I visited a silicon maker that sends finished 300 mm wafers to chip fabs. They need a reusable front-opening shipping box for 25 wafers, 100,000 boxes a year. The fab's load port opens the door; a person must be able to as well. The box travels bagged, door up, in a cushioned carton.

What they ask (sizes in mm):
- At most 5.2 kg empty, and 430 wide, 370 deep, 375 high. A wafer weighs 128 g.
- Wafers visible with the door shut, touched only in their outer 15, and held in place at 2.5 g.
- Closed to particles, yet passing 0.5 l/min at 0.01 bar in air freight.
- Use from -20 to 60 °C; washing at 70 °C, then free draining. No metal.
- A hoist lifts the full box, with a factor of two, by a 142 square top flange at height 338. Conveyors carry its lower side edges.

Fixed by the fab (heights from the port's pin feet, depths from the wafers' axis):
- Three round-ended pins, 12 across: two at 115 either side and 80 ahead, one 120 behind. They seat in 90° V grooves, apex 14.5 up. Hold-down and code pads follow the same base standard.
- Door 365 x 307, corner radius 21, centre 166.5 up, face 166 ahead. Flat frame face from 369 x 311 to 387 x 329.
- Two door-locating pins, 9 across and 11 long, diagonally opposite, 70 sideways and 105 up or down from the door's centre.
- Two keys, 129 either side, heads 13.5 x 5. The port pushes the door with 9 N, turns each key 90° with at most 1.7 N m and pulls 20 N on each.
- Slots 10.0 apart, lowest at 44, each within 0.5; 250 free between supports.

The maker is a plastics firm with moulding, forming, machining, welding and clean assembly, and outside suppliers of seals, filters, fasteners, springs and sheet metal.

## Design

## What the box has to carry

Twenty-five wafers weigh 3.2 kg. I allow 4.6 kg for the empty box, so the hoist lifts 7.8 kg, or 77 N, and its flange must bear 154 N. At 2.5 g a wafer pulls with 0.128 x 9.81 x 2.5 = 3.1 N, so something must press each wafer harder than that.

The frame face must be 387 wide, and the limit is 430. That leaves about 20 mm a side, too little for outside clamps or handles, so the whole latch goes inside the door.

## One shell from the pins to the wafers

The wafers' height is set by the port's pins, so I want no joint between the two. The three V grooves and all 50 half-shelves are moulded in one shell. Separate shelf combs would be easier to mould, but they add a joint to the 0.5 mm allowed and need fixings inside the clean room. Thermoforming could not make shelves of this kind.

The shell is clear polycarbonate: the wafers show through it and it softens only near 145 °C, far above the 70 °C wash. Polypropylene washes well but is cloudy. The wall is 4 mm. The core leaves through the door opening, and four slides form the base, rails and frame.

Each shelf tapers along that pull, from 4.0 mm thick at the rear to 1.1 mm at the front. Its top would therefore slope, so the wafer lies on a narrow level bead, 139.5 mm from the middle. The bead touches about 11.5 mm in from the wafer's edge, or 13 if the wafer lies against the side wall. The shelf tips stay at least 272 mm apart.

## Lifting the wafers off their shelves for the journey

Left on the shelves, a wafer would have about 5 mm in which to rattle once the box stands door up. Instead, closing the door pushes each wafer 2.8 mm back into V grooves behind it. Their flanks, 50° from the wafer's plane, lift it 2.1 mm clear of the shelf. The grooves touch it 28° and 44° either side of straight behind, so it stands on four places.

The grooves are cut in two acetal retainers, pressed on plain posts on fins that hold them clear of the wall, so wash water runs out. The groove pattern is centred on the door, which therefore fits either way up.

In the door, a polycarbonate cushion has two spring fingers for each wafer. A finger is 7.5 mm wide and tapers from 3.5 to 2.2 mm, which gives about 2.7 N/mm for the pair. They are set to bend 2.7 mm. I expect the door to lift and bow by 1.2 mm at its middle, which leaves 1.5 x 2.7 = 4 N, enough for 4 / (0.128 x 9.81) = 3.2 g. Two ribs in the door stop the fingers in a harder knock.

## A seal that hardly pushes back

The seal line is about 1.3 m long. A solid cord pushing with even 0.5 N/mm would load the door with some 640 N, or 160 N on each of four bolts. I use a TPE loop with a thin bridge instead. A land on the frame bends the bridge by 1.6 mm at its bead. I estimate 20 to 50 N in all. With at least 100 N from the fingers, I reckon on up to about 40 N at each bolt.

Air passes through a 0.2 micron PTFE membrane in a breather in the base, sealed by an O-ring. Its opening is 16.8 mm across, or 2.2 cm². The breather snaps in and is changed whole.

## Ninety degrees of key, twelve millimetres of bolt

A wafer on its shelf lies 2.1 mm below the middle of the fingers' V grooves, so it meets their 50° flank early, with the door still 2.8 + 2.7 + 2.1 / tan 50° = 7.3 mm proud. If the wafers slide back on their shelves, about 6 mm remain. The port's 9 N can't close this gap, so the bolts must. Their tips have a 45° bevel that draws the door in by 7.8 mm.

A bolt travels 12 mm. Latched, it stands 11.5 mm outside the door's outline, through the frame's wall; open, it is 0.5 mm inside.

A rack and pinion would need a pitch radius of 12 / 1.57 = 7.6 mm. The corners of the key socket already lie at 7.5 mm, so the teeth would need their own layer under it. A push on the bolts would also turn the pinion back. I choose a cam with two tracks, whose radius goes from 38 to 26 mm. The 8° next to latched and nearly 6° next to open are dwells: there a bolt can't turn the cam, and the key's 2.5° of play in its socket costs no stroke.

The cam is PA6 and the arms are acetal, two unlike plastics that run dry. A moulded acetal leaf drops into notches of the cam's wheel at each end. The wheel reaches 4.8 mm beyond the cover's fixed hub and up to the door's face, so fingers can turn it.

The polycarbonate cover holds the arms down, and its slotted hub lets the turned key pull the door. One cover serves left and right.

## Base plate and lifting flange

The port's hook must turn behind an edge, which the shell's base slide couldn't release. A separate plate, 8 mm thick, gives that edge. Its chamfered slots, 27.9 mm wide at the face, steer the pins into the shell's grooves.

The port reads a code from four openings in this plate, each 21 mm across. Left open, they could show only one code of sixteen, so one small mould makes pads that close them flush with the plate's face. The plate clamps each pad by a flange, 22.5 mm across, on the shell's ring above the opening. Three notches in the pad let wash water out. To change the code later, the plate's five screws must come out.

The flange slides onto two rails of the top wall and clicks. Its weakest line is 72 mm of 3 mm sheet beside the click's slit. With 77 N on each edge, 27 mm outside the lugs, the stress is 77 x 27 / 108 = 19 MPa, even with the stiffening rim left out. Polycarbonate yields near 60.

## Moulds, bought parts and assembly

At 100,000 a year every made piece is injection moulded. Hooks and barbs are reached through windows or by slides, and most press fits use plain posts in sockets with flats, which forgive 0.4 mm of pitch error.

Five M5 x 12 PEEK screws, the 22 x 2 FKM O-ring, the membrane and a polyester label are bought. The screws enter blind bosses, so no thread opens into the wafer room.

After washing, the retainers are pressed into the shell. The breather is welded and snapped in, the code pads laid on their rings, the plate screwed on over them and the flange slid on. The door gets its gasket and cushion and goes into the shell, then gets arms, cams, springs and covers, then the label.

## Check against the brief

- **Size:** met, 389.5 wide, 332.8 deep, 337 high.
- **Mass:** not shown yet; 4.6 kg, of 5.2, is an allowance, to be summed from the model's volumes.
- **Volume:** open; the shell's cycle time and number of moulds are to be worked out.
- **Visible wafers, no metal:** met.
- **Contact in the outer 15 mm:** met, about 13 at worst.
- **2.5 g:** 3.2 g by calculation; the door's bow is an estimate, so to be tested. Creep at 60 °C isn't in the sum and must be worked out: fingers that lose over a fifth of their force need more bend. Much harder knocks are left to the carton.
- **Particle tightness:** to be tested. Where a full load bows the rim most, I expect only 0.9 mm of the gasket's bend to remain.
- **0.5 l/min:** to be tested; discs of this pore size differ widely in flow, and many would pass less. The disc must pass 0.5 / 2.2 = 0.23 l/min per cm², or the opening must grow.
- **-20 to 60 °C, washing and draining:** to be tested, above all the grip of the press fits after hot washes. How many trips and washes a box must last is to be asked of the silicon maker.
- **Hoist:** to be tested. The flange sees only 19 MPa at twice the load, but the rails hang on the shell's 4 mm top wall, whose bending I haven't worked out and must before release.
- **Conveyor edges:** met, with flat flanges level with the plate. Half the weight, 53 mm out from the wall, puts 39 x 53 / 470 = 4 MPa in a rail.
- **Pins, V grooves and hold-down:** met as dimensioned.
- **Code pads:** open until the silicon maker says which openings the fabs' code wants closed. The model has a pad in all four; at assembly, those whose openings must stay open are left out.
- **Door outline, frame face and locating pins:** met as dimensioned, but a full load lifts and bows the door's middle by the 1.2 mm above. As that part is sunk 0.4, it then stands about 0.8 mm proud; the fabs must say whether their ports take that, or the door must be stiffer.
- **9 N push:** to be tested. If the wafers don't slide back, the door stands about 7.3 mm proud, against 7.8 of draw, and a wafer left further forward adds to that. Unless they surely slide, the bolts need a deeper bevel.
- **Key turn of 90°:** met, between stops; sockets of 14 x 5.3 take the heads.
- **1.7 N m:** to be tested first. I estimate 1.0 to 1.2 at a friction of 0.2, but about 2.0 with 1.4 times that friction. That would be a miss, and the arms would need a slicker acetal.
- **20 N pull:** to be tested. The hub's bridge alone would see 20 x 45 / 27 = 33 MPa but sag by several millimetres, so the posts under the hub must grip. If they slip, the hub needs a snap of its own.
- **Opening by hand:** to be tested. At 1.2 N m a wheel needs 1.2 / 0.027 = 44 N at its rim, and the door has no handle, so fingers must pull it by the covers' openings. If hands fail, a larger wheel and a grip must be added.
- **Slots:** pitch and lowest height met as dimensioned; the 0.5 mm is to be measured on mouldings.
- **250 mm free:** met, 272 between the shelves.

design.py (build123d, millimetres) builds the pieces and their assembly, and ends with product, the parts list, where each made piece names the folder of its shop programs. Its other words: bodies: what moves as one, the first standing still; joins: how the copies of a body hold; joints: a tree, each at 0 in the pose drawn; after: joints that move first; holds_by: the pair that keeps a setting, or hand, or load; stops: copies that meet at the end of a range; followers: pushed along until they touch; order: each copy with the way it comes from, and how far; show: about six seconds of the product at work; comes_out: pulls right out; pushed: stays until it is moved on; bends: pressed aside as the other moves; carries: the load of its use; yearly: how many are made in a year; spec: the ratings, loads, sizes and flows of such a product. Part 1 of 2:

FILE: design.py
"""Front opening shipping box for 25 wafers of 300 mm, standing door up as it is shipped."""
from math import atan2, cos, degrees, hypot, radians, sin, sqrt, tan

from build123d import *


# Load port, as FOUP base and FOUP door. Heights count from the plane of the pins' feet.
DOOR_W, DOOR_H, DOOR_R = 365, 307, 21
DOOR_HEIGHT = 166.5
FACE, BACK = 166, 166.8  # door face ahead of, and back wall behind, the wafers' axis
KEY_X, KEY_SLOT = 129, (5.3, 14)
PIN_X, PIN_Y, PIN_HOLE, PIN_DEPTH = 70, 105, 9.2, 12
FRONT_PIN, REAR_PIN, V_APEX = (115, 80), 120, 14.5
ARM_ANGLE = degrees(atan2(FRONT_PIN[1], FRONT_PIN[0]))

# Wafer slots 300
WAFER_R, SLOTS, PITCH = 150, 25, 10
FIRST_WAFER = 44 - DOOR_HEIGHT
# The V grooves are centred on the door, which so fits either way round; they lift each wafer 2.1 off its shelves
SEAT, FLANK, APEX = 2.8, 50, 0.2  # the door pushes the wafers so far behind their axis; flanks from a wafer's plane; apex beyond its round edge

DRAFT, RIB_DRAFT = 1, 0.55
PLAY, WIDE_PLAY, GRIP = 0.25, 0.4, 0.1  # running fit, fit of features far apart, and interference of a tight post
POST_D, POST_L, BOSS_D = 5, 6, 9  # plain posts and the sockets that press on them
SHEET = 3  # wall of door, covers, plate and flange

# Shell: x across, y from base to top, z toward the door
WALL, EDGE_R, MOUTH_Y = 4, 14, 145
SIDE = [(92, -BACK, 25), (136.5, -109, 30), (138, -75, 25), (154.85, -37, 60), (157.35, 105, 20), (174.2, 129, 18), (174.8, FACE, 0)]  # x, z, radius
FRAME_OUT, FRAME_WALL, FRAME_GAP, FRAME_DEPTH = 12.25, 4.6, 0.5, 28
FRAME_SIDE_RIBS, LEAD_IN, CORNER_GUIDE = (-70, 70), 2, 32
DIMPLE_D, DIMPLE_DEPTH = 24, 1.5  # round the gate in the back wall
BOTTOM = DOOR_HEIGHT - DOOR_H / 2 - FRAME_OUT  # frame, rails and plate end at one height
SHELF = [(156, 82), (137.5, 63), (136, -71), (156, -71)]  # x, z
SHELF_NOSE, BEAD_X, BEAD_L, BEAD_RAMP, BEAD_W = 1.1, 139.5, 56, 7, (0.4, 3)
RAIL_EDGE, RAIL_X, RAIL_Y, RAIL_T = 190, 173, -131.5, 3.5
RAIL_RIBS, RAIL_END, RAIL_RIB_ANGLE, RAIL_RIB_TOE = [72 - 46 * k for k in range(4)], -98, 30, 118
CLAMP_AT, CLAMP_SIZE = (0, 118), (29, 25)
BASE_RIBS, BASE_RIB_SIZE, BASE_RIB_LOW = [(x, 65) for x in (-36.5, -15.5, 15.5, 36.5)], (2, 70), 20
ROOT = 29  # height at which what stands on the base starts, inside its wall

# Coupling plate: x across, y toward the door
PLATE_T = 8
PLATE_BACK = BOTTOM + PLATE_T
TIP_RADIUS, TIP_R, STEM, WING = 169, 9, 33.5, -78
PLATE_ARM = [(71, 16.2, 15), (147, 16.2, 12), (157, TIP_R, 8), (TIP_RADIUS + TIP_R, TIP_R, 8.5), (TIP_RADIUS + TIP_R, -TIP_R, 8.5),
             (156, -TIP_R, 10), (141, -21, 12), (92, -21, 0), (91, -19, 0)]  # along, across, radius
PLATE_REAR = [(STEM, 0, 30), (STEM, WING, 18), (130.5, WING, 11), (130.5, -100, 9), (114, -106, 15), (91, -149, 8), (40, -150, 4), (30, -159, 4)]
TAIL_SLOT, TAIL_SIZE = (0, -153), (11, 5)
V_LENGTH, V_WIDTH = 30, 14
V_SLOTS = [(r + 1 - V_LENGTH / 2, a) for r, a in ((hypot(*FRONT_PIN), ARM_ANGLE), (hypot(*FRONT_PIN), 180 - ARM_ANGLE), (REAR_PIN, 270))]
INFO_HOLES, INFO_D = [(-68.5, -91), (68.5, -91), (-30, -118), (30, -118)], 21
CODE_FLANGE, CODE_WALL = (INFO_D + 1.5, 2), 1.8  # a code pad's flange, across and thick, and its wall
DOWELS, DOWEL_D = [(0, -35), (-35, -89), (35, -89), (0, -141.5)], 11
SCREW_D, SCREW_L, SCREW_PITCH, SCREW_SEAT, HEAD_ROOM, THREAD_L = 5, 12, 0.8, 2, 13, 11.2
FEET = [(side * x, y) for side in (-1, 1) for x, y in ((112, -90), (80, -138), (70, 48.5))]  # behind the wings and arms
CENTRE_D, CENTRE_W, LEDGE_SIZE, CROTCH = 31, 17.5, (61, 9), 40

# Breather
PORT_AT, PORT_LOW, PORT_D, PORT_OD = (-49, 114), 13.5, 21, 31
PORT_WALL = DOOR_HEIGHT - MOUTH_Y + WALL + (FACE - FRAME_DEPTH - PORT_AT[1]) * tan(radians(DRAFT)) - PORT_LOW  # from the port's mouth to the inside
RING_D, RING_T, BREATHER_D, BARB = 28.6, 4.5, 22, 0.6
CORD, SQUEEZE, GLAND_L = 2, 0.2, 3.6  # O-ring
CAP_D, CAP_T, VENT_D = 23, 2.6, 18
MEMBRANE_D, MEMBRANE_T, PINCH, DIRECTOR = 20.4, 0.2, 0.05, 0.3  # squeeze of its rim, and the cap's ridge that melts in welding

# Robot flange, on two tapered rails of the top wall
FLANGE, FLANGE_TOP, FLANGE_T, FLANGE_BORE = 142, 337.7 - DOOR_HEIGHT, 8, 35
TRACK_X, TRACK_Y, TRACK_L, TRACK_T, TRACK_LIP = 37.5, 155, 100, 3.8, 46
NECK_X, NECK_LOW, LUG_L, LUG_T = 48, 148, 22, 4.4
LUGS = [(x * 43.7, y * 22) for x in (-1, 1) for y in (-1, 1)]
TONGUE_Y, TONGUE_L, TONGUE_W, CLICK, CATCH_Z, CATCH_W = 24, 37, 14, 1.6, 26, 24

# Rear retainers and door cushion
REAR_ANGLES = (28, 44)  # from straight behind: a wafer stands on two places of each groove, which keep it upright
RETAINER_X, RETAINER_W, RETAINER_T, FOOT_Z, SOCKET_Z = 87, 46, 2, -138, -134  # z from the seated wafers' axis
RETAINER_POSTS = [(RETAINER_X, y) for y in (0, -100, 100)]
FINGER_X, FINGER_W, FINGER_T, TIP, PRELOAD = 48.5, 7.5, (3.5, 2.2), (6, 8.8), 2.7  # with the door's bow, 4 N on a wafer
SPINE_W, CUSHION_Z, BACKSTOP_Z, CLIP_Z = 16, -10, -22, -27
CUSHION_POSTS = [(0, y) for y in (0, -70, 70)]

# Door: z = 0 on its face; "out" counts from its outline
FLOOR, SEAL_FACE, GROOVE, LIP, LEDGE = -15, -18, -21.5, -23.5, -24.5  # levels
RIM_OUT, RIM_IN, RIM_RIBS = -6, -9, (-77, -39, 39, 77)
RIM_SIDE_RIBS = (-90, 0, 90)
SKIRT_OUT, SKIRT_IN, SKIRT_Z = -14, -16.5, -34  # stiffens the rim and guards the cushion
GROOVE_OUT, GROOVE_IN, SEAL_LAND, SEAL_TOP = -8.5, -12.3, (-5.4, -1.6), -21.6
SEAL_BEAD, SEAL_BEND, BRIDGE_T = -3.8, 1.6, 1  # of the gasket, with the door on its standoff
VAULT, PAD_D = (100, 276), 60
VAULT_Z, VAULT_RIBS, VAULT_RIB_PITCH = -0.4, 8, 35  # sunk, so that a full load bows it no further out than the pads
LABEL, LABEL_Y = (70, 126, 0.1), -39

# Latch, about its key's axis, for the right-hand side
WHEEL_R, HUB_R, NOTCH_DEPTH, NOTCH_ANGLE, CAM_R, DISC_Z, DISC_T = 27, 22.2, 3, 55, 43.5, -11.2, 2.5
TURN, DWELL, LATCHED_R, STROKE, FOLLOWER_D = 90, 8, 38, 12, 5
KEY_POST_X, PIVOT_D, GUIDE_Y, GUIDE_L = 14.5, 5, 96, 84
ARM_W, ARM_TOP, ARM_START, ARM_SHOULDER, BOLT_W, BOLT_END = 26, -6.5, 56.5, 143.5, 17, 165
PULL_IN, BEVEL_R, BOLT_PLAY = 7.8, 7, 0.15  # a bevel of 45 degrees that rounds into the bolt's top; room over it in the frame
COVER_Y, COVER_OUT, COVER_IN, COVER_R, COVER_DEPTH, BRIM = 104, 39, 64, 273, 8.5, (7, 2)
OPENING_R, BRIDGE_W, WINDOW, WINDOW_Y = 45, 18, (7, 13), 75
EARS = [(-50, -94), (-67, 0), (-61, 56), (-21, 98)]
COVER_POSTS, COVER_FEET = [(KEY_POST_X, 0), (-KEY_POST_X, 0), *EARS], [(31, 96), (31, -96)]
HOOK_Y, HOOK_W, HOOK_Z = 68, 12, -10.3
LEAF_X, LEAF_Y, LEAF_T, LEAF_Z, LEAF_H, LEAF_EYE = -30.5, 50, 1.5, -8, 4.7, (9, 3)
LEAF_POSTS = [(LEAF_X, -LEAF_Y), (LEAF_X, LEAF_Y)]
NOSE_R, NOSE_ANGLE, NOSE_PRELOAD = 1.6, 40, 0.5


def polar(radius, angle, across=0):
    return tuple(Vector(radius, across).rotate(Axis.Z, angle))[:2]


SCREWS = [polar(TIP_RADIUS, ARM_ANGLE), polar(TIP_RADIUS, 180 - ARM_ANGLE), (-24.5, 17), (24.5, 17), (22, -145)]
V_PLACES = [Location((*polar(r, a), 0), a) for r, a in V_SLOTS]
LATCHES = [Location((KEY_X, 0, 0)), Location((-KEY_X, 0, 0), 180)]


def base(height):
    """The plane at that height over the pins' feet, looking out of the base."""
    return Plane.XZ.offset(DOOR_HEIGHT - height)


def outline(corners, mirrored=False):
    """A face through (x, y, radius) corners; mirrored adds their images at -x."""
    corners = [(*c, 0)[:3] for c in corners]
    corners += [(-x, y, r) for x, y, r in reversed(corners) if mirrored and x]
    if sum(a[0] * b[1] - a[1] * b[0] for a, b in zip(corners, corners[1:] + corners)) < 0:
        corners.reverse()
    with BuildSketch(mode=Mode.PRIVATE) as sketch:
        Polygon(*[c[:2] for c in corners], align=None)
        for x, y, r in corners:
            if r:
                fillet(sketch.vertices().sort_by_distance((x, y))[0], r)
    return sketch.face()


def drafted(plane, sketch, amount, angle=DRAFT):
    """An intricate sketch, extruded from the plane and narrowing by the angle."""
    prisms = [Solid.extrude(plane * face, plane.z_dir * amount) for face in sketch.faces()]
    walls = lambda prism: [f for f in prism.faces() if abs(f.normal_at().dot(plane.z_dir)) < 0.5]
    return [prism.draft(walls(prism), plane, angle if amount > 0 else -angle) for prism in prisms]


def ring(section, level=0):
    """A section of (out, z) points, run round the door's outline."""
    with BuildPart(mode=Mode.PRIVATE) as run:
        with BuildSketch(Plane.XZ):
            add(outline([(DOOR_W / 2 + out, level + z) for out, z in section]))
        profile = run.pending_faces[0]
        with BuildSketch(mode=Mode.PRIVATE) as path:
            RectangleRounded(DOOR_W, DOOR_H, DOOR_R)
        sweep(profile, path.wire())
    return run.part


def post():
    """A plain post with a lead-in, from z = 0 up."""
    with BuildPart(mode=Mode.PRIVATE) as pin:
        Cylinder(POST_D / 2, POST_L, align=(Align.CENTER, Align.CENTER, Align.MIN))
        chamfer(pin.edges().sort_by(Axis.Z)[-1], 0.8, 0.4)
    return pin.part


def sockets(places, level, grip=GRIP):
    """Bores whose flats press on the posts: three in the first, and in the others two that lie along the line to it, so that the pitch may differ."""
    (x0, y0), *others = places
    with BuildPart(mode=Mode.PRIVATE) as bores:
        with BuildSketch(Plane.XY.offset(level)):
            with Locations(*places):
                Circle(POST_D / 2 + WIDE_PLAY)
        extrude(amount=POST_L + PLAY, taper=RIB_DRAFT)
        with BuildSketch(Plane.XY.offset(level)):
            with Locations((x0, y0)):
                RegularPolygon((POST_D - grip) / 2, 3, major_radius=False)
            with Locations(*[Location((x, y, 0), degrees(atan2(y - y0, x - x0))) for x, y in others]):
                Rectangle(BOSS_D, POST_D - grip)
        extrude(amount=POST_L + PLAY, mode=Mode.INTERSECT)
    return bores.part


def tub(inset):
    """The shell's smooth body, or with inset = WALL the room in it."""
    with BuildPart(mode=Mode.PRIVATE) as body:
        with BuildSketch(Plane.XZ):
            add(outline(SIDE, mirrored=True))
            if inset:
                offset(amount=-inset, kind=Kind.INTERSECTION)
        extrude(amount=DOOR_H, both=True)
        top = FACE + LEDGE + (1 if inset else -2)
        half = [(MOUTH_Y - inset - (FACE - FRAME_DEPTH - z) * tan(radians(DRAFT)), z) for z in (-BACK - 1, top)]
        with BuildSketch(Plane.YZ):
            add(outline(half, mirrored=True))
        extrude(amount=DOOR_W, both=True, mode=Mode.INTERSECT)
        walls = body.faces().sort_by(Axis.Y)
        fillet([e for f in (walls[0], walls[-1]) for e in f.edges() if e.center().Z < top - 0.1], EDGE_R - inset)
    return body.part


def conveyor_rail():
    """The right-hand rail: an arched channel with slanted ribs, and a flat running flange."""
    low, edge, toe, front = BOTTOM - DOOR_HEIGHT, RAIL_EDGE, RAIL_RIB_TOE, FACE - FRAME_DEPTH + 1
    with BuildPart(mode=Mode.PRIVATE) as rail:
        with BuildSketch(Plane.XZ.offset(-RAIL_Y - 1)):
            for z in (*RAIL_RIBS, RAIL_END):
                with Locations(Location((RAIL_X, z, 0), RAIL_RIB_ANGLE)):
                    Rectangle(140, 2.8)
        extrude(amount=35, taper=RIB_DRAFT)
        with BuildSketch():
            add(outline([(RAIL_X + 2, low + 1), (RAIL_X + 1.5, RAIL_Y + 1, 11), (toe, RAIL_Y + 1), (toe, 5 - MOUTH_Y), (toe + 6, -MOUTH_Y - 4, 10)]))
        extrude(amount=BACK, both=True, mode=Mode.INTERSECT)
        with BuildSketch():
            add(outline([(toe, RAIL_Y), (RAIL_X, RAIL_Y, 10), (RAIL_X + 0.6, low), (edge, low), (edge, low + SHEET),
                         (RAIL_X + RAIL_T + 0.3, low + SHEET + 0.3, 1), (RAIL_X + RAIL_T, RAIL_Y + RAIL_T - 0.3, 13), (toe, RAIL_Y + RAIL_T + 0.4)]))
        extrude(amount=BACK, both=True)
        end = [(x, RAIL_END - 1.6 + (x - RAIL_X) * tan(radians(RAIL_RIB_ANGLE))) for x in (toe - 8, edge + 0.6)]
        with BuildSketch(Plane.XZ.offset(-RAIL_Y - 5)):
            add(outline([end[0], (*end[1], 30), (edge + 0.6, front), (toe - 8, front)]))
        extrude(amount=40, taper=RIB_DRAFT, mode=Mode.INTERSECT)
    return rail.part


def shelf():
    """A right-hand shelf under a wafer at y = 0. Its faces have draft; the wafer lies on a narrow level bead, which starts with a ramp."""
    front, rear = SHELF[0][1], SHELF[-1][1]
    fall = (front - rear) * tan(radians(RIB_DRAFT))
    with BuildPart(mode=Mode.PRIVATE) as rib:
        with BuildSketch(Plane.YZ):
            add(outline([(0, rear), (-fall, front), (-fall - SHELF_NOSE, front), (-2 * fall - SHELF_NOSE, rear)]))
        extrude(amount=DOOR_W)
        with BuildSketch(Plane.XZ):
            with Locations((BEAD_X, 0)):
                add(outline([(BEAD_W[0] / 2, BEAD_L + BEAD_RAMP), (BEAD_W[1] / 2, rear)], mirrored=True))
        extrude(amount=fall + 0.2)
        with BuildSketch(Plane.YZ):
            add(outline([(0, BEAD_L), (-fall, BEAD_L + BEAD_RAMP), (0, front)]))
        extrude(amount=DOOR_W, mode=Mode.SUBTRACT)
        with BuildSketch(Plane.XZ):
            add(outline(SHELF))
        extrude(amount=PITCH, both=True, mode=Mode.INTERSECT)
    return rib.part


def retainer_foot(x):
    """The slanted plane on which a rear retainer stands, square to the wafers' push."""
    return FOOT_Z + (x - RETAINER_X) * tan(radians(sum(REAR_ANGLES) / 2))


def retainer_seats():
    """Three fins with a post each, which hold the right-hand retainer clear of the wall, so that wash water drains."""
    root, left, right = Plane.XY.offset(SEAT - BACK), RETAINER_X - RETAINER_W, RETAINER_X + RETAINER_W
    with BuildPart(mode=Mode.PRIVATE) as seats:
        with BuildSketch(root):
            with Locations(*RETAINER_POSTS):
                Rectangle(RETAINER_W + 4, SHEET)
        extrude(amount=50, taper=RIB_DRAFT)
        with BuildSketch(Plane.XZ):
            add(outline([(left, retainer_foot(left)), (right, retainer_foot(right)), (left, 0)]))
        extrude(amount=DOOR_H, both=True, mode=Mode.SUBTRACT)
        with BuildSketch(Plane.XY.offset(SOCKET_Z - PLAY)):
            with Locations(*RETAINER_POSTS):
                Circle(POST_D / 2)
        extrude(amount=SEAT - BACK - SOCKET_Z + PLAY, taper=-RIB_DRAFT)
        with Locations((0, 0, SOCKET_Z - PLAY)), Locations(*RETAINER_POSTS):
            add(post())
    return seats.part.translate((0, 0, -SEAT))


def tracks(play=0):
    """The two tapered L rails of the top wall, which carry the robot flange."""
    stem, under, root = TRACK_X + TRACK_T + play, TRACK_Y - TRACK_T - play, MOUTH_Y - 6
    with BuildPart(mode=Mode.PRIVATE) as pair:
        with BuildSketch(Plane.XY.offset(TRACK_L / 2)):
            add(outline([(TRACK_X - play, root), (stem, root), (stem, under), (TRACK_LIP + play, under), (TRACK_LIP + play, TRACK_Y + play), (TRACK_X - play, TRACK_Y + play)]))
        extrude(amount=-TRACK_L, taper=RIB_DRAFT)
        mirror(about=Plane.YZ)
    return pair.part


def frame_ribs(out, level, places):
    """Ribs across the channel of the frame or the door's rim. Places are (half size, side, along)."""
    with BuildPart(mode=Mode.PRIVATE) as ribs:
        for half, side, along in places:
            with BuildSketch(Plane.YZ.offset(half + out[0] - 1)):
                with Locations((along, sum(level) / 2)):
                    Rectangle(2.5, level[1] - level[0])
            rib = extrude(amount=out[1] - out[0] + 1, taper=DRAFT, mode=Mode.PRIVATE)
            add(rib.rotate(Axis.Z, side))
    return ribs.part


def openings(plane, start, depth, places, size):
    """Drafted windows through two opposite walls."""
    with BuildPart(mode=Mode.PRIVATE) as cutters:
        with BuildSketch(plane.offset(start), plane.rotated((0, 0, 180)).offset(start)):
            with Locations(*places):
                Rectangle(*size)
        extrude(amount=depth, taper=-RIB_DRAFT)
    return cutters.part


def frame_mouth():
    """The frame's inner wall and its lead-in, as (out, z)."""
    return [(FRAME_GAP, LEDGE), (FRAME_GAP + 0.4, -LEAD_IN), (LEAD_IN, 0)]


def make_shell():
    room, mid_wall, rail, top_rails = tub(WALL), tub(WALL / 2), conveyor_rail(), tracks()
    rib, seats = shelf() & mid_wall, retainer_seats() & mid_wall
    frame = ring([*frame_mouth(), (FRAME_OUT, 0), (FRAME_OUT, 0.1 - SHEET), (FRAME_WALL, -0.1 - SHEET),
                  (FRAME_WALL, LEDGE + 0.1), (FRAME_OUT, LEDGE - 0.1), (FRAME_OUT, 0.3 - FRAME_DEPTH), (-14, -0.3 - FRAME_DEPTH), (-14, LEDGE),
                  (GROOVE_OUT - 2.4, LEDGE), (GROOVE_OUT - 2.2, LIP), (GROOVE_OUT - 0.2, LIP), (GROOVE_OUT, LEDGE),  # standoff
                  (SEAL_LAND[0] - 0.2, LEDGE), (SEAL_LAND[0], SEAL_TOP), (SEAL_LAND[1], SEAL_TOP), (SEAL_LAND[1] + 0.2, LEDGE)], FACE)
    with BuildPart() as guides:  # they centre the door at its corners
        add(ring([(PLAY - 0.1, LEDGE - 1), (PLAY, FLOOR + 1), (LEAD_IN, -SHEET), (LEAD_IN, LEDGE - 1)], FACE))
        with Locations((0, 0, FACE)), GridLocations(DOOR_W, DOOR_H, 2, 2):
            Box(2 * CORNER_GUIDE, 2 * CORNER_GUIDE, 2 * FRAME_DEPTH, mode=Mode.INTERSECT)
    gland = BREATHER_D / 2 + CORD * (1 - SQUEEZE)
    pocket = [s * KEY_X + e * (BOLT_W / 2 + 2.5) for s in (-1, 1) for e in (-1, 1)]
    webs = frame_ribs((FRAME_WALL, FRAME_OUT - 0.5), (FACE + LEDGE - 1, FACE - 2),
                      [(DOOR_H / 2, a, x) for a in (90, 270) for x in (0, *pocket)] + [(DOOR_W / 2, a, y) for a in (0, 180) for y in FRAME_SIDE_RIBS])
    with BuildPart() as shell:
        with BuildSketch(base(PLATE_BACK)):
            with Locations(*SCREWS):
                Circle(SCREW_D + 0.25)
        extrude(amount=PLATE_BACK - ROOT, taper=-RIB_DRAFT)
        with Locations(base(PLATE_BACK)), Locations(*SCREWS):
            CounterBoreHole((SCREW_D - SCREW_PITCH) / 2, SCREW_D / 2, THREAD_L)
        add([tub(0), frame, guides.part, webs, rail, rail.mirror(Plane.YZ), top_rails])
        with BuildSketch(Plane.XZ.offset(-TRACK_Y + 15)):  # the wall that the flange clicks over
            with Locations((0, CATCH_Z)):
                Rectangle(CATCH_W, SHEET)
        extrude(amount=-15, taper=RIB_DRAFT)

        # On the base: dowels, feet, V grooves, sockets for info pads, rings under the arms' tips, clamp boss, ribs and breather port
        for places, height in ((DOWELS, BOTTOM + 0.5), (FEET, BOTTOM + SHEET + PLAY)):
            with BuildSketch(base(height)):
                with Locations(*places):
                    Circle(DOWEL_D / 2 - WIDE_PLAY)
                    Circle(DOWEL_D / 2 - 2.2, mode=Mode.SUBTRACT)
            extrude(amount=height - ROOT, taper=-RIB_DRAFT)
        mouth = V_APEX - V_WIDTH / 2 + 1  # FOUP base: three radial V grooves of 90 degrees
        with BuildSketch(base(mouth)):
            with Locations(*V_PLACES):
                SlotCenterToCenter(V_LENGTH, V_WIDTH - 2 * WIDE_PLAY)
                SlotCenterToCenter(V_LENGTH, 4.8, mode=Mode.SUBTRACT)
        extrude(amount=mouth - ROOT, taper=-RIB_DRAFT)
        with BuildSketch(base(mouth)):
            with Locations(*V_PLACES):
                SlotCenterToCenter(V_LENGTH, 2 * (V_APEX - mouth))
        extrude(amount=-4, taper=45, mode=Mode.SUBTRACT)
        with BuildSketch(base(PLATE_BACK)):
            for places, bore in ((INFO_HOLES, INFO_D), (SCREWS[:2], HEAD_ROOM + 2)):
                with Locations(*places):
                    Circle(bore / 2 + 1.8)
                    Circle(bore / 2, mode=Mode.SUBTRACT)
            with Locations(CLAMP_AT):
                RectangleRounded(*CLAMP_SIZE, 4)
                RectangleRounded(CLAMP_SIZE[0] - 4, CLAMP_SIZE[1] - 4, 2, mode=Mode.SUBTRACT)
        extrude(amount=PLATE_BACK - ROOT, taper=-RIB_DRAFT)
        with BuildSketch(base(BASE_RIB_LOW)):
            with Locations(*BASE_RIBS):
                Rectangle(*BASE_RIB_SIZE)
        extrude(amount=BASE_RIB_LOW - ROOT, taper=-DRAFT)
        with BuildSketch(base(PORT_LOW)):
            with Locations(PORT_AT):
                Circle(PORT_OD / 2)
        extrude(amount=PORT_LOW - ROOT, taper=-DRAFT)
        with Locations(base(PORT_LOW)), Locations(PORT_AT):
            CounterBoreHole(PORT_D / 2, gland, GLAND_L, depth=20)
            CounterSinkHole(PORT_D / 2, gland + 0.6, depth=GLAND_L, counter_sink_angle=60)  # the O-ring's lead-in
        add(room, mode=Mode.SUBTRACT)

        # Bolt windows, shelves, seats of the rear retainers, and the gate's dimple
        bolts = [(x, FACE + (ARM_TOP + FLOOR) / 2) for x in (-KEY_X, KEY_X)]
        add(openings(Plane.XZ, DOOR_H / 2, FRAME_WALL + 0.1, bolts, (BOLT_W + 2, ARM_TOP - FLOOR + 2 * BOLT_PLAY)), mode=Mode.SUBTRACT)
        with Locations(*[(0, FIRST_WAFER + k * PITCH, 0) for k in range(SLOTS)]):
            add([rib, rib.mirror(Plane.YZ)])
        add([seats, seats.mirror(Plane.YZ)])
        for level, mode in ((WALL, Mode.ADD), (0, Mode.SUBTRACT)):
            with BuildSketch(Plane.XY.offset(level - BACK)):
                Circle(DIMPLE_D / 2 + level / 2)
            extrude(amount=DIMPLE_DEPTH, taper=60, mode=mode)
    return shell.part


def make_coupling_plate():
    """z = 0 on its back."""
    arm = [(*polar(along, ARM_ANGLE, across), r) for along, across, r in PLATE_ARM]
    shape = outline([(36, CROTCH, 2), *arm, *PLATE_REAR], mirrored=True)
    with BuildPart() as plate:
        add(drafted(Plane.XY, shape, PLATE_T))
        with BuildSketch(mode=Mode.PRIVATE) as pockets:  # hollow back, with a wall round each opening
            add(shape)
            offset(amount=-2.5)
            for places, d in ((SCREWS, HEAD_ROOM), (DOWELS, DOWEL_D), (INFO_HOLES, INFO_D), ([(0, 0)], CENTRE_D)):
                with Locations(*places):
                    Circle(d / 2 + 2.6, mode=Mode.SUBTRACT)
            with Locations(*V_PLACES):
                SlotCenterToCenter(V_LENGTH, V_WIDTH + 5, mode=Mode.SUBTRACT)
            with Locations((0, CROTCH)):
                Rectangle(LEDGE_SIZE[0] + 5, 2 * LEDGE_SIZE[1] + 5, mode=Mode.SUBTRACT)
            with Locations(TAIL_SLOT):
                Rectangle(TAIL_SIZE[0] + 5, TAIL_SIZE[1] + 7, mode=Mode.SUBTRACT)
        add(drafted(Plane.XY, pockets, PLATE_T - SHEET), mode=Mode.SUBTRACT)
        with BuildSketch(Plane.XY.offset(1)):
            with Locations(*V_PLACES):
                SlotCenterToCenter(V_LENGTH, V_WIDTH + 4.6)
        extrude(amount=PLATE_T - SHEET - 0.5, taper=-45)
        with BuildSketch():  # collars round the shell's V grooves
            with Locations(*V_PLACES):
                SlotCenterToCenter(V_LENGTH, V_WIDTH + 5)
                SlotCenterToCenter(V_LENGTH, V_WIDTH, mode=Mode.SUBTRACT)
        extrude(amount=-5, taper=RIB_DRAFT)

        face = Plane.XY.offset(PLATE_T)
        with BuildSketch(face):  # flanks that steer the pins into the shell's V grooves
            with Locations(*V_PLACES):
                SlotCenterToCenter(V_LENGTH, 2 * (V_APEX - BOTTOM) + 0.4)
        extrude(amount=-7.2, taper=45, mode=Mode.SUBTRACT)
        with BuildSketch():
            Circle(CENTRE_D / 2 - 0.5)
            Rectangle(CENTRE_W, CENTRE_D, mode=Mode.INTERSECT)
            with Locations(*V_PLACES):
                SlotCenterToCenter(V_LENGTH, V_WIDTH)
            with Locations(*INFO_HOLES):
                Circle(INFO_D / 2)
            with Locations(*DOWELS):
                Circle(DOWEL_D / 2)
            with Locations(TAIL_SLOT):
                RectangleRounded(*TAIL_SIZE, 1)
        extrude(amount=PLATE_T, taper=-DRAFT, mode=Mode.SUBTRACT)
        with BuildSketch():  # recesses for the code pads' flanges
            with Locations(*INFO_HOLES):
                Circle(CODE_FLANGE[0] / 2 + PLAY)
        extrude(amount=CODE_FLANGE[1], taper=DRAFT, mode=Mode.SUBTRACT)
        with BuildSketch(face):  # ledges for the port's hold-down hooks
            Circle(CENTRE_D / 2)
            with Locations((0, CROTCH)):
                RectangleRounded(LEDGE_SIZE[0], 2 * LEDGE_SIZE[1], 1.5)
        extrude(amount=-PLATE_T / 2, taper=DRAFT, mode=Mode.SUBTRACT)
        with BuildSketch(face):
            with Locations(*SCREWS):
                Circle(HEAD_ROOM / 2)
        extrude(amount=SCREW_SEAT - PLATE_T, taper=DRAFT, mode=Mode.SUBTRACT)
        with Locations(*SCREWS):
            Hole(SCREW_D / 2 + WIDE_PLAY)
    return plate.part


def make_code_pad():
    """Closes an opening of the port's code, flush with the plate's face. z = 0 on its flange, which the plate clamps on the shell."""
    r = INFO_D / 2 - PLAY
    with BuildPart() as pad:
        for radius, height, mode in ((CODE_FLANGE[0] / 2, CODE_FLANGE[1], Mode.ADD), (r, PLATE_T, Mode.ADD), (r - CODE_WALL, PLATE_T - CODE_WALL, Mode.SUBTRACT)):
            with BuildSketch():
                Circle(radius)
            extrude(amount=height, taper=DRAFT, mode=mode)
        with BuildSketch():  # notches that drain the hollow
            with PolarLocations(r - CODE_WALL + 2.5, 3):
                Rectangle(6, 3)
        extrude(amount=PLATE_T, taper=DRAFT, mode=Mode.SUBTRACT)
    return pad.part


def make_screw():
    """Pan head, cross recess, of plastic: the box holds no metal."""
    with BuildPart() as screw:
        Cylinder(4.75, 3.7, align=(Align.CENTER, Align.CENTER, Align.MIN))
        fillet(screw.edges().sort_by(Axis.Z)[-1], 2)
        Cylinder(SCREW_D / 2, SCREW_L, align=(Align.CENTER, Align.CENTER, Align.MAX))
        with Locations((0, 0, 3.7)), PolarLocations(0, 2, angular_range=180):
            Box(4.9, 1, 4, mode=Mode.SUBTRACT)
    return screw.part


def lug_windows():
    with BuildSketch(mode=Mode.PRIVATE) as windows:
        with Locations(*LUGS):
            Rectangle(7, LUG_L + 0.6)
    return drafted(Plane.XY, windows, NECK_LOW + LUG_T - FLANGE_TOP, RIB_DRAFT)


def make_robot_flange():
    """The fab's overhead hoist lifts the box by it. z = 0 on its top, y toward the door."""
    h, under = FLANGE / 2, Plane.XY.offset(-SHEET)
    shape = outline([(0, h - 5), (5, h), (h - 10, h), (h, h - 10), (h, 5), (h - 5, 0), (h, -5), (h, 10 - h), (h - 10, -h), (5, -h), (0, 5 - h)], mirrored=True)
    seat = tracks(0.15).rotate(Axis.X, 90).rotate(Axis.Z, 180).translate((0, 0, -FLANGE_TOP))
    low, catch = NECK_LOW - FLANGE_TOP, CATCH_Z + SHEET / 2 + WIDE_PLAY
    with BuildPart() as flange:
        add(drafted(under, shape, SHEET) + drafted(under, shape, SHEET - FLANGE_T))
        with BuildSketch(Plane.XY.offset(-FLANGE_T)):
            add(shape)
            offset(amount=-2.2, kind=Kind.INTERSECTION)
        extrude(amount=FLANGE_T - SHEET, taper=DRAFT, mode=Mode.SUBTRACT)
        with BuildSketch(under):  # neck, open toward the door; its rear wall stops on the rails
            Rectangle(2 * NECK_X + SHEET, TRACK_L + 2 * SHEET)
            with Locations((0, SHEET)):
                Rectangle(2 * NECK_X - SHEET, TRACK_L + 2 * SHEET, mode=Mode.SUBTRACT)
        extrude(amount=low + SHEET, taper=RIB_DRAFT)
        with BuildSketch(under):  # ribs that ride on the rails
            with GridLocations(2 * TRACK_X + 9, TRACK_L - 16, 2, 2):
                Rectangle(2.4, 12)
        extrude(amount=TRACK_Y - 1.2 - FLANGE_TOP + SHEET, taper=RIB_DRAFT)
        with BuildSketch(Plane.XY.offset(low)):  # lugs that hook under them, each below a window
            with Locations(*LUGS):
                Rectangle(6.4, LUG_L)
        extrude(amount=LUG_T, taper=-RIB_DRAFT)
        add([seat, *lug_windows()], mode=Mode.SUBTRACT)
        with BuildSketch():  # the slit round the click's tongue
            with Locations((0, TONGUE_Y + TONGUE_L)):
                Rectangle(TONGUE_W + 4, TONGUE_L + 2, align=(Align.CENTER, Align.MAX))
                Rectangle(TONGUE_W, TONGUE_L, align=(Align.CENTER, Align.MAX), mode=Mode.SUBTRACT)
        extrude(amount=-SHEET, mode=Mode.SUBTRACT)
        shoulder, hook = TRACK_Y - FLANGE_TOP, TRACK_Y - CLICK - FLANGE_TOP
        with BuildSketch(Plane.YZ):  # a pull on the flange presses this hook deeper
            add(outline([(TONGUE_Y + 0.3, -SHEET), (TONGUE_Y + 0.5, shoulder), (catch, shoulder), (catch, hook), (catch + 2, hook), (catch + 8, hook + 2.5), (catch + 22, -SHEET)]))
        extrude(amount=SHEET / 2, both=True)
        CounterSinkHole(FLANGE_BORE / 2 - SHEET, FLANGE_BORE / 2, depth=SHEET, counter_sink_angle=90)
    return flange.part


def retainer_underside():
    """Its two legs and the open channel between them, as (x, z)."""
    a, b = map(radians, REAR_ANGLES)
    plate = lambda x: max((x * sin(t) - WAFER_R) / cos(t) for t in (a, b)) - APEX - RETAINER_T
    inner, crease, outer = RETAINER_X - RETAINER_W / 2 + 2.5, WAFER_R * sin((a + b) / 2) / cos((b - a) / 2), RETAINER_X + RETAINER_W / 2 - 2.5
    return [*[(x, retainer_foot(x)) for x in (inner - 4, inner - 0.3)], *[(x, plate(x)) for x in (inner, crease, outer)], *[(x, retainer_foot(x)) for x in (outer + 0.3, outer + 4)]]


def make_rear_retainer():
    """A channel with a V groove for each wafer. Its origin is on the seated wafers' axis; round their own axis the grooves leave a robot the whole slot."""
    half, depth, underside = SLOTS * PITCH / 2, (PITCH - 1) / 2 / tan(radians(FLANK)), retainer_underside()
    teeth = [p for k in range(SLOTS + 1) for y in [k * PITCH - half] for p in ((y - 0.5, depth), (y + 0.5, depth), (y + PITCH / 2, 0))]
    with BuildPart() as grooves:
        for angle, mode in zip(map(radians, REAR_ANGLES), (Mode.ADD, Mode.INTERSECT)):
            with BuildSketch(Plane.YZ):
                with Locations((0, -WAFER_R / cos(angle) - APEX)):
                    add(outline([*teeth, (teeth[-1][0], WAFER_R), (teeth[0][0], WAFER_R)]))
            extrude(amount=2 * WAFER_R, dir=(cos(angle), 0, sin(angle)), mode=mode)
    with BuildPart() as channel:
        with BuildSketch(Plane.XY.offset(underside[0][1])):
            with Locations((RETAINER_X, 0)):
                Rectangle(RETAINER_W, 2 * half)
        extrude(amount=65, taper=RIB_DRAFT)
        with BuildSketch(Plane.XZ):
            add(outline([*underside, (underside[-1][0], -BACK), (underside[0][0], -BACK)]))
        extrude(amount=DOOR_H, both=True, mode=Mode.SUBTRACT)
    with BuildPart() as retainer:
        with BuildSketch(Plane.XY.offset(SOCKET_Z)):
            with Locations(*RETAINER_POSTS):
                Circle(BOSS_D / 2 - 0.3)
                Circle(POST_D / 2 - 0.2, mode=Mode.SUBTRACT)
        extrude(amount=15, taper=-RIB_DRAFT)
        add(channel.part)
        add(grooves.part, mode=Mode.SUBTRACT)
        add(sockets(RETAINER_POSTS, SOCKET_Z, 2 * GRIP), mode=Mode.SUBTRACT)
    return retainer.part


def make_breather_housing():
    """z = 0 under its ring; two barbed legs hook inside the base wall. The breather is changed as a whole."""
    seat, r, hook, land = BREATHER_D / 2, PORT_D / 2 - 0.2, -PORT_WALL - PLAY, RING_T - CAP_T
    floor = land - MEMBRANE_T + PINCH
    with BuildPart() as housing:
        with BuildSketch(Plane.XZ):
            add(outline([(RING_D / 2, 0), (RING_D / 2 - 0.1, RING_T, 0.6), (CAP_D / 2 + 0.15, RING_T), (CAP_D / 2 + 0.1, land),
                         (MEMBRANE_D / 2 + 0.1, land), (MEMBRANE_D / 2 + 0.1, floor), (r - 1.9, floor), (r - 1.6, hook - 2.5),
                         (r - 0.4, hook - 2.5), (r + BARB, hook - 0.5), (r + BARB, hook), (r, hook), (r, PLAY - GLAND_L), (seat - 0.3, PLAY - GLAND_L), (seat, 0.6 - GLAND_L), (seat, 0)]))
        revolve()
        with BuildSketch(Plane.XY.offset(PLAY - GLAND_L)):
            with GridLocations(1, 7 + RING_D, 1, 2):
                Rectangle(RING_D, RING_D)
        extrude(amount=-15, taper=-DRAFT, mode=Mode.SUBTRACT)
    return housing.part


def make_breather_cap():
    """The ring that pinches the membrane's rim. Its ridge is drawn as moulded, and melts into the housing's land."""
    r, ridge = CAP_D / 2, (CAP_D + MEMBRANE_D) / 4
    with BuildPart() as cap:
        with BuildSketch(Plane.XZ):
            add(outline([(VENT_D / 2, 0), (ridge - DIRECTOR, 0), (ridge, -DIRECTOR), (ridge + DIRECTOR, 0), (r, 0), (r, CAP_T), (VENT_D / 2, CAP_T)]))
        revolve()
    return cap.part


def make_membrane():
    with BuildPart() as membrane:
        Cylinder(MEMBRANE_D / 2, MEMBRANE_T, align=(Align.CENTER, Align.CENTER, Align.MIN))
    return membrane.part


def make_o_ring():
    with BuildPart() as o_ring:
        Torus((BREATHER_D + CORD) / 2, CORD / 2)
    return o_ring.part


def clip_windows():
    """Through the door's skirt, for the cushion's clips."""
    return openings(Plane.XZ, DOOR_H / 2 + SKIRT_IN - 1, 5, [(0, CLIP_Z + 1.5)], (HOOK_W + 1, 3))


def make_door_body():
    rim = ring([(RIM_IN, 0), (0, 0), (0, 0.1 - SHEET), (RIM_OUT, -0.1 - SHEET), (RIM_OUT, FLOOR + 0.1), (0, FLOOR - 0.1), (0, FLOOR - 1.2), (-1.2, SEAL_FACE + 0.2),
                (GROOVE_IN, SEAL_FACE - 0.1), (GROOVE_IN, GROOVE + 0.05), (GROOVE_OUT, GROOVE - 0.05), (GROOVE_OUT, LIP),
                (SKIRT_OUT, LIP), (SKIRT_OUT - 0.15, SKIRT_Z), (SKIRT_IN + 0.25, SKIRT_Z), (SKIRT_IN, FLOOR), (RIM_IN - 0.3, FLOOR)])
    webs = frame_ribs((RIM_OUT, -0.3), (FLOOR - 1, -2),
                      [(DOOR_H / 2, a, x) for a in (90, 270) for x in RIM_RIBS] + [(DOOR_W / 2, a, y) for a in (0, 180) for y in RIM_SIDE_RIBS])
    floor, pads = Plane.XY.offset(FLOOR), [(PIN_X, PIN_Y), (-PIN_X, -PIN_Y)]
    with BuildPart() as door:
        add([rim, webs])
        with BuildSketch(floor):
            RectangleRounded(DOOR_W - 28, DOOR_H - 28, DOOR_R - 14)
        extrude(amount=-SHEET)

        # The vault over the cushion and the two round pads, hollow from inside
        for inset, mode in ((0, Mode.ADD), (SHEET, Mode.SUBTRACT)):
            with BuildSketch(Plane.XY.offset(VAULT_Z - inset)):
                RectangleRounded(VAULT[0] - 2 * inset, VAULT[1] - 2 * inset, 8 - inset)
            extrude(amount=FLOOR - VAULT_Z - 0.1, taper=-DRAFT, mode=mode)
            with BuildSketch(Plane.XY.offset(-inset)):
                with Locations(*pads):
                    Circle(PAD_D / 2 - inset)
            extrude(amount=FLOOR - 0.1, taper=-DRAFT, mode=mode)
        with BuildSketch(Plane.XY.offset(-SHEET)):
            with Locations(pads[0]):
                Circle(PIN_HOLE / 2 + 2.7)
            with Locations(pads[1]):
                SlotCenterToCenter(3, PIN_HOLE + 5.4, rotation=degrees(atan2(PIN_Y, PIN_X)))
        extrude(amount=-PIN_DEPTH + 0.5, taper=DRAFT)
        with BuildSketch(Plane.XY.offset(-PIN_DEPTH)):  # FOUP door: a hole and a slot for the pins of 9
            with Locations(pads[0]):
                Circle(PIN_HOLE / 2)
            with Locations(pads[1]):
                SlotCenterToCenter(3, PIN_HOLE, rotation=degrees(atan2(PIN_Y, PIN_X)))
        extrude(amount=PIN_DEPTH, mode=Mode.SUBTRACT)
        with Locations((0, LABEL_Y, VAULT_Z)):
            Box(LABEL[0] + 1, LABEL[1] + 1, 2 * LABEL[2], mode=Mode.SUBTRACT)

        # Inside: cross ribs and posts that carry the cushion, and two long ribs that stop its fingers in a knock
        with BuildSketch(Plane.XY.offset(CUSHION_Z)):
            with GridLocations(1, VAULT_RIB_PITCH, 1, VAULT_RIBS):
                Rectangle(2 * FINGER_X, 1.7)
        extrude(amount=-CUSHION_Z - 2, taper=-RIB_DRAFT)
        for length, level in ((VAULT[1], SEAL_FACE + 1), (VAULT[1] - 20, -2)):
            with BuildSketch(Plane.XY.offset(BACKSTOP_Z)):
                with GridLocations(2 * FINGER_X, 1, 2, 1):
                    Rectangle(2, length)
            extrude(amount=level - BACKSTOP_Z, taper=-RIB_DRAFT)
        with BuildSketch(Plane.XY.offset(CUSHION_Z + 2)):
            with Locations(*CUSHION_POSTS):
                Circle(POST_D / 2)
        extrude(amount=-CUSHION_Z - 2 - SHEET, taper=-DRAFT)
        with Locations(*[Location((*at, CUSHION_Z + 2), (180, 0, 0)) for at in CUSHION_POSTS]):
            add(post())
        add(clip_windows(), mode=Mode.SUBTRACT)

        # Latch compartments: guides, pivot, posts and bolt openings
        with BuildSketch(floor):
            with Locations(*LATCHES), GridLocations(ARM_W + 2 * PLAY + 2, 2 * GUIDE_Y, 2, 2):
                Rectangle(2, GUIDE_L)
        extrude(amount=4, taper=DRAFT)
        with Locations(floor), Locations(*LATCHES):
            Cylinder(PIVOT_D / 2, DISC_Z - FLOOR - PLAY, align=(Align.CENTER, Align.CENTER, Align.MIN))
            with Locations(*COVER_POSTS):
                add(post())
        for more, height, draft in ((1, LEAF_Z - FLOOR, RIB_DRAFT), (GRIP, LEAF_Z + LEAF_H - FLOOR, 0)):
            with BuildSketch(floor):
                with Locations(*LATCHES), Locations(*LEAF_POSTS):
                    SlotOverall(*[size + more for size in LEAF_EYE], rotation=90)
            extrude(amount=height, taper=draft)
        bolts = [(x, (ARM_TOP + FLOOR + PLAY) / 2 + 0.05) for x in (-KEY_X, KEY_X)]
        hooks, through = [(y, HOOK_Z - 1.9) for y in (-HOOK_Y, HOOK_Y)], RIM_OUT - RIM_IN + 1.1
        add(openings(Plane.XZ, DOOR_H / 2 + RIM_IN - 1, through, bolts, (BOLT_W + 2 * PLAY, ARM_TOP - FLOOR + PLAY - 0.1)), mode=Mode.SUBTRACT)
        add(openings(Plane.YZ, DOOR_W / 2 + RIM_IN - 1, through, hooks, (HOOK_W + 1, 4)), mode=Mode.SUBTRACT)
    return door.part


def make_gasket():
    """Of 50 Shore A, drawn free: a root whose two ridges the door's groove squeezes, and a bridge that the frame's land bends by its bead."""
    ridges = [(GROOVE_IN + out, rise) for out, rise in ((0.05, -0.5), (0.6, 0.3), (1.1, 0.3), (1.8, -0.6), (2.5, 0.35), (3, 0.35))]  # section
    bridge, bead = GROOVE + BRIDGE_T, SEAL_TOP - SEAL_BEND
    return ring([*[(out, GROOVE - rise) for out, rise in ridges], (GROOVE_OUT - 0.3, GROOVE),
                 (SEAL_BEAD - 0.7, GROOVE), (SEAL_BEAD - 0.3, bead), (SEAL_BEAD + 0.3, bead), (SEAL_BEAD + 0.7, GROOVE), (SEAL_BEAD + 0.7, bridge),
                 (GROOVE_OUT, bridge), *[(out, SEAL_FACE + rise) for out, rise in reversed(ridges)]])


def finger_apex(x):
    """The bottom of a free finger's V, PRELOAD short of where a seated wafer's edge puts it."""
    return sqrt(WAFER_R**2 - x**2) - SEAT - FACE + APEX - PRELOAD


def finger_line():
    """The underside of a finger's stem, from the spine to the end of its tip."""
    return [*[(SPINE_W / 2 + x, CUSHION_Z - FINGER_T[0]) for x in (-1, 1)], *[(x, finger_apex(x) + 1.5) for x in (FINGER_X - TIP[0] / 2, FINGER_X + TIP[0] / 2)]]


def make_door_cushion():
    """A spine with two V-tipped spring fingers for each wafer, drawn unloaded, and a clip at each end. z = 0 on the door's face."""
    line, skirt, end = finger_line(), DOOR_H / 2 + SKIRT_IN, SLOTS * PITCH / 2 + 6
    (x0, z0), (x1, z1) = line[2:]
    depth = (TIP[1] - 1) / 2 / tan(radians(FLANK))
    back = [(x1, z1 + FINGER_T[1]), (x0, z0 + FINGER_T[1])]
    with BuildPart() as finger:
        with BuildSketch(Plane.XZ):
            add(outline([*back, (x0 + 0.2, finger_apex(x0) - depth), (x1 - 0.2, finger_apex(x1) - depth)]))
        extrude(amount=PITCH, both=True)
        with BuildSketch(Plane.XY.offset(back[1][1])):
            Rectangle(DOOR_W, TIP[1])
        extrude(amount=-2 * TIP[0], taper=RIB_DRAFT, mode=Mode.INTERSECT)
        with BuildSketch(Plane.XZ):
            add(outline([*line[:2], (x0 + 1, z0 - 0.3), (x0 + 1, z0 + 1), back[1], (line[1][0] + 1, CUSHION_Z), (line[0][0], CUSHION_Z)]))
        extrude(amount=FINGER_W / 2, both=True)
        with BuildSketch(Plane.YZ.offset(x0)):
            add(outline([(0, finger_apex(x0)), (PITCH / 2, finger_apex(x0) - PITCH / 2 / tan(radians(FLANK)))], mirrored=True))
        extrude(amount=2 * TIP[0], dir=(x1 - x0, 0, z1 - z0), both=True, mode=Mode.SUBTRACT)
    with BuildPart() as cushion:
        with BuildSketch(Plane.YZ):
            add(outline([(end - 1, CUSHION_Z), (end + 0.6, CUSHION_Z), (skirt - 0.7, CLIP_Z + 3), (skirt + 0.9, CLIP_Z + 0.7), (skirt + 0.9, CLIP_Z + 0.15), (skirt - 0.4, CLIP_Z + 0.15),
                         (skirt - 0.5, CLIP_Z - 4), (skirt - 1.9, CLIP_Z - 4), (skirt - 2.1, CLIP_Z + 2.5), (end - 1, CUSHION_Z - 1)]))
        extrude(amount=HOOK_W / 2, both=True)
        mirror(about=Plane.XZ)
        with BuildSketch(Plane.XY.offset(CUSHION_Z)):
            RectangleRounded(SPINE_W, 2 * end, 2)
        extrude(amount=-FINGER_T[0])
        with GridLocations(1, PITCH, 1, SLOTS):
            add([finger.part, finger.part.mirror(Plane.YZ)])
        add(sockets(CUSHION_POSTS, CUSHION_Z - FINGER_T[0]), mode=Mode.SUBTRACT)
    return cushion.part


def make_label():
    with BuildPart() as label:
        Box(*LABEL, align=(Align.CENTER, Align.CENTER, Align.MAX))
    return label.part


def make_cam():
    """Drawn latched. The port's key turns it by its socket, a hand by its notched wheel, which stands round the cover's hub up to the face."""
    under, top, below_hub = Plane.XY.offset(DISC_Z), Plane.XY.offset(DISC_Z + DISC_T), Plane.XY.offset(-SHEET - PLAY)
    height, open_r = -PLAY - DISC_Z - DISC_T, LATCHED_R - STROKE
    with BuildLine() as track:  # an eccentric arc between two dwells, which take up the key's play
        dwell = CenterArc((0, 0), LATCHED_R, 92, -2 - DWELL)
        TangentArc(dwell @ 1, polar(open_r, 90 - TURN + DWELL), tangent=dwell % 1)
        CenterArc((0, 0), open_r, 90 - TURN + DWELL, -2 - DWELL)
        fillet(track.vertices().sort_by_distance(polar(open_r, 90 - TURN + DWELL))[0], FOLLOWER_D)
    with BuildSketch() as wheel:
        Circle(WHEEL_R)
        with PolarLocations(WHEEL_R - NOTCH_DEPTH, 360 // TURN):
            add(outline([(0, 0), polar(12, -NOTCH_ANGLE), polar(12, NOTCH_ANGLE)]), mode=Mode.SUBTRACT)
        fillet(wheel.vertices(), 1)
        Circle(HUB_R + PLAY, mode=Mode.SUBTRACT)
    with BuildPart() as cam:
        with BuildSketch(under):
            Circle(CAM_R)
            with PolarLocations(0, 2):
                SlotArc(track.wire(), FOLLOWER_D + PLAY, mode=Mode.SUBTRACT)
                SlotArc(Edge.make_circle(KEY_POST_X, start_angle=0.5 - TURN, end_angle=-0.5), BOSS_D + PLAY, mode=Mode.SUBTRACT)  # its ends stop the turn
        extrude(amount=DISC_T)
        add(drafted(top, wheel.sketch, height, RIB_DRAFT))
        with BuildSketch(below_hub):  # the quarter that passes under the cover's bridge
            with Locations((BRIDGE_W / 2 + 1, -BRIDGE_W / 2 - 1)):
                Rectangle(CAM_R, CAM_R, align=(Align.MAX, Align.MIN))
        extrude(amount=SHEET + 1, taper=-DRAFT, mode=Mode.SUBTRACT)
        with BuildSketch(top):
            RectangleRounded(KEY_SLOT[0] + 4.3, KEY_SLOT[1] + 4, 3.5)
            Rectangle(*KEY_SLOT, mode=Mode.SUBTRACT)
        extrude(amount=height - SHEET, taper=RIB_DRAFT)
        with BuildSketch(below_hub):  # the key's lead-in
            Rectangle(KEY_SLOT[0] + 1.2, KEY_SLOT[1] + 1.2)
        extrude(amount=-1.2, taper=35, mode=Mode.SUBTRACT)
        with BuildSketch(under):
            Circle(PIVOT_D / 2 + 2.3)
            Circle((PIVOT_D + PLAY) / 2, mode=Mode.SUBTRACT)
        extrude(amount=FLOOR - DISC_Z, taper=RIB_DRAFT)
    return cam.part


def make_latch_arm():
    """Drawn latched, reaching along +y from the key's axis."""
    low, tongue = Plane.XY.offset(FLOOR + 0.15), DISC_Z - PLAY - FLOOR - 0.15
    height = ARM_TOP - FLOOR - 0.15
    with BuildPart() as arm:
        with BuildSketch(low):
            add(outline([(ARM_W / 2, ARM_START, 2), (ARM_W / 2, ARM_SHOULDER, 1), (BOLT_W / 2, ARM_SHOULDER), (BOLT_W / 2, BOLT_END, 1.5)], mirrored=True))
        extrude(amount=height, taper=DRAFT)
        with BuildSketch(low):
            add(outline([(5, LATCHED_R - 5, 4.5), (10, ARM_START + 1)], mirrored=True))
        extrude(amount=tongue, taper=DRAFT)
        with Locations(low), Locations((0, LATCHED_R)):
            Cylinder(FOLLOWER_D / 2, DISC_Z + DISC_T - FLOOR - 0.3, align=(Align.CENTER, Align.CENTER, Align.MIN))
        with BuildSketch(Plane.XY.offset(ARM_TOP)):
            with Locations((0, (ARM_START + ARM_SHOULDER) / 2)), GridLocations(6, 1, 4, 1):
                RectangleRounded(4, ARM_SHOULDER - ARM_START - 4, 1)
            with Locations((0, (ARM_SHOULDER + BOLT_END) / 2 - 1)), GridLocations(4.8, 1, 3, 1):
                RectangleRounded(2.6, BOLT_END - ARM_SHOULDER - 3, 1)
        extrude(amount=2.5 - height, taper=DRAFT, mode=Mode.SUBTRACT)
        with BuildSketch(Plane.YZ):  # the bevel that draws the door in, flatter as the load grows
            add(outline([(ARM_SHOULDER, ARM_TOP), (BOLT_END - PULL_IN, ARM_TOP, BEVEL_R), (BOLT_END, ARM_TOP - PULL_IN), (BOLT_END, 0)]))
        extrude(amount=BOLT_W, both=True, mode=Mode.SUBTRACT)
    return arm.part


def make_detent_spring():
    """A leaf between two oblong eyes, which can't turn on their posts; its nose presses into a notch of the cam's wheel."""
    bend = NOSE_R - LEAF_T / 2
    centre = NOTCH_DEPTH - WHEEL_R - NOSE_R / sin(radians(NOTCH_ANGLE)) + NOSE_PRELOAD
    tip = centre + bend / sin(radians(NOSE_ANGLE))
    half = (tip - LEAF_X) * tan(radians(NOSE_ANGLE))
    with BuildPart() as spring:
        with BuildSketch(Plane.XY.offset(LEAF_Z)):
            with BuildLine(mode=Mode.PRIVATE) as leaf:
                FilletPolyline(LEAF_POSTS[0], (LEAF_X, -half), (tip, 0), (LEAF_X, half), LEAF_POSTS[1], radius=(3, bend, 3))
            SlotArc(leaf.wire(), LEAF_T)
            with Locations(*LEAF_POSTS):
                SlotOverall(*[size + 2 * LEAF_T for size in LEAF_EYE], rotation=90)
                SlotOverall(*LEAF_EYE, rotation=90, mode=Mode.SUBTRACT)
        extrude(amount=LEAF_H)
    return spring.part


def cover_shape(inset):
    with BuildSketch(mode=Mode.PRIVATE) as shape:
        with Locations((COVER_R - COVER_IN, 0)):
            Circle(COVER_R - inset)
        with Locations((COVER_OUT - inset, 0)):
            Rectangle(KEY_X, 2 * (COVER_Y - inset), align=(Align.MAX, Align.CENTER), mode=Mode.INTERSECT)
        with Locations((PIN_X - KEY_X, PIN_Y)):
            Circle(PAD_D / 2 + 8 + inset, mode=Mode.SUBTRACT)
        Circle(OPENING_R + inset, mode=Mode.SUBTRACT)
        corners = shape.vertices().sort_by_distance((-COVER_IN, -COVER_Y))
        fillet(corners[1:], 3 - inset)
        fillet(shape.vertices().sort_by_distance((-COVER_IN, -COVER_Y))[0], 12 - inset)
    return shape.sketch


def cover_brim():
    """The low step along the cover's curved edge, from ear to ear."""
    with BuildSketch(mode=Mode.PRIVATE) as brim:
        with Locations((COVER_R - COVER_IN, 0)):
            Circle(COVER_R + BRIM[0])
            Circle(COVER_R - 1, mode=Mode.SUBTRACT)
        with Locations((0, EARS[0][1])):
            Rectangle(KEY_X, EARS[2][1] - EARS[0][1], align=(Align.MAX, Align.MIN), mode=Mode.INTERSECT)
    return brim.sketch
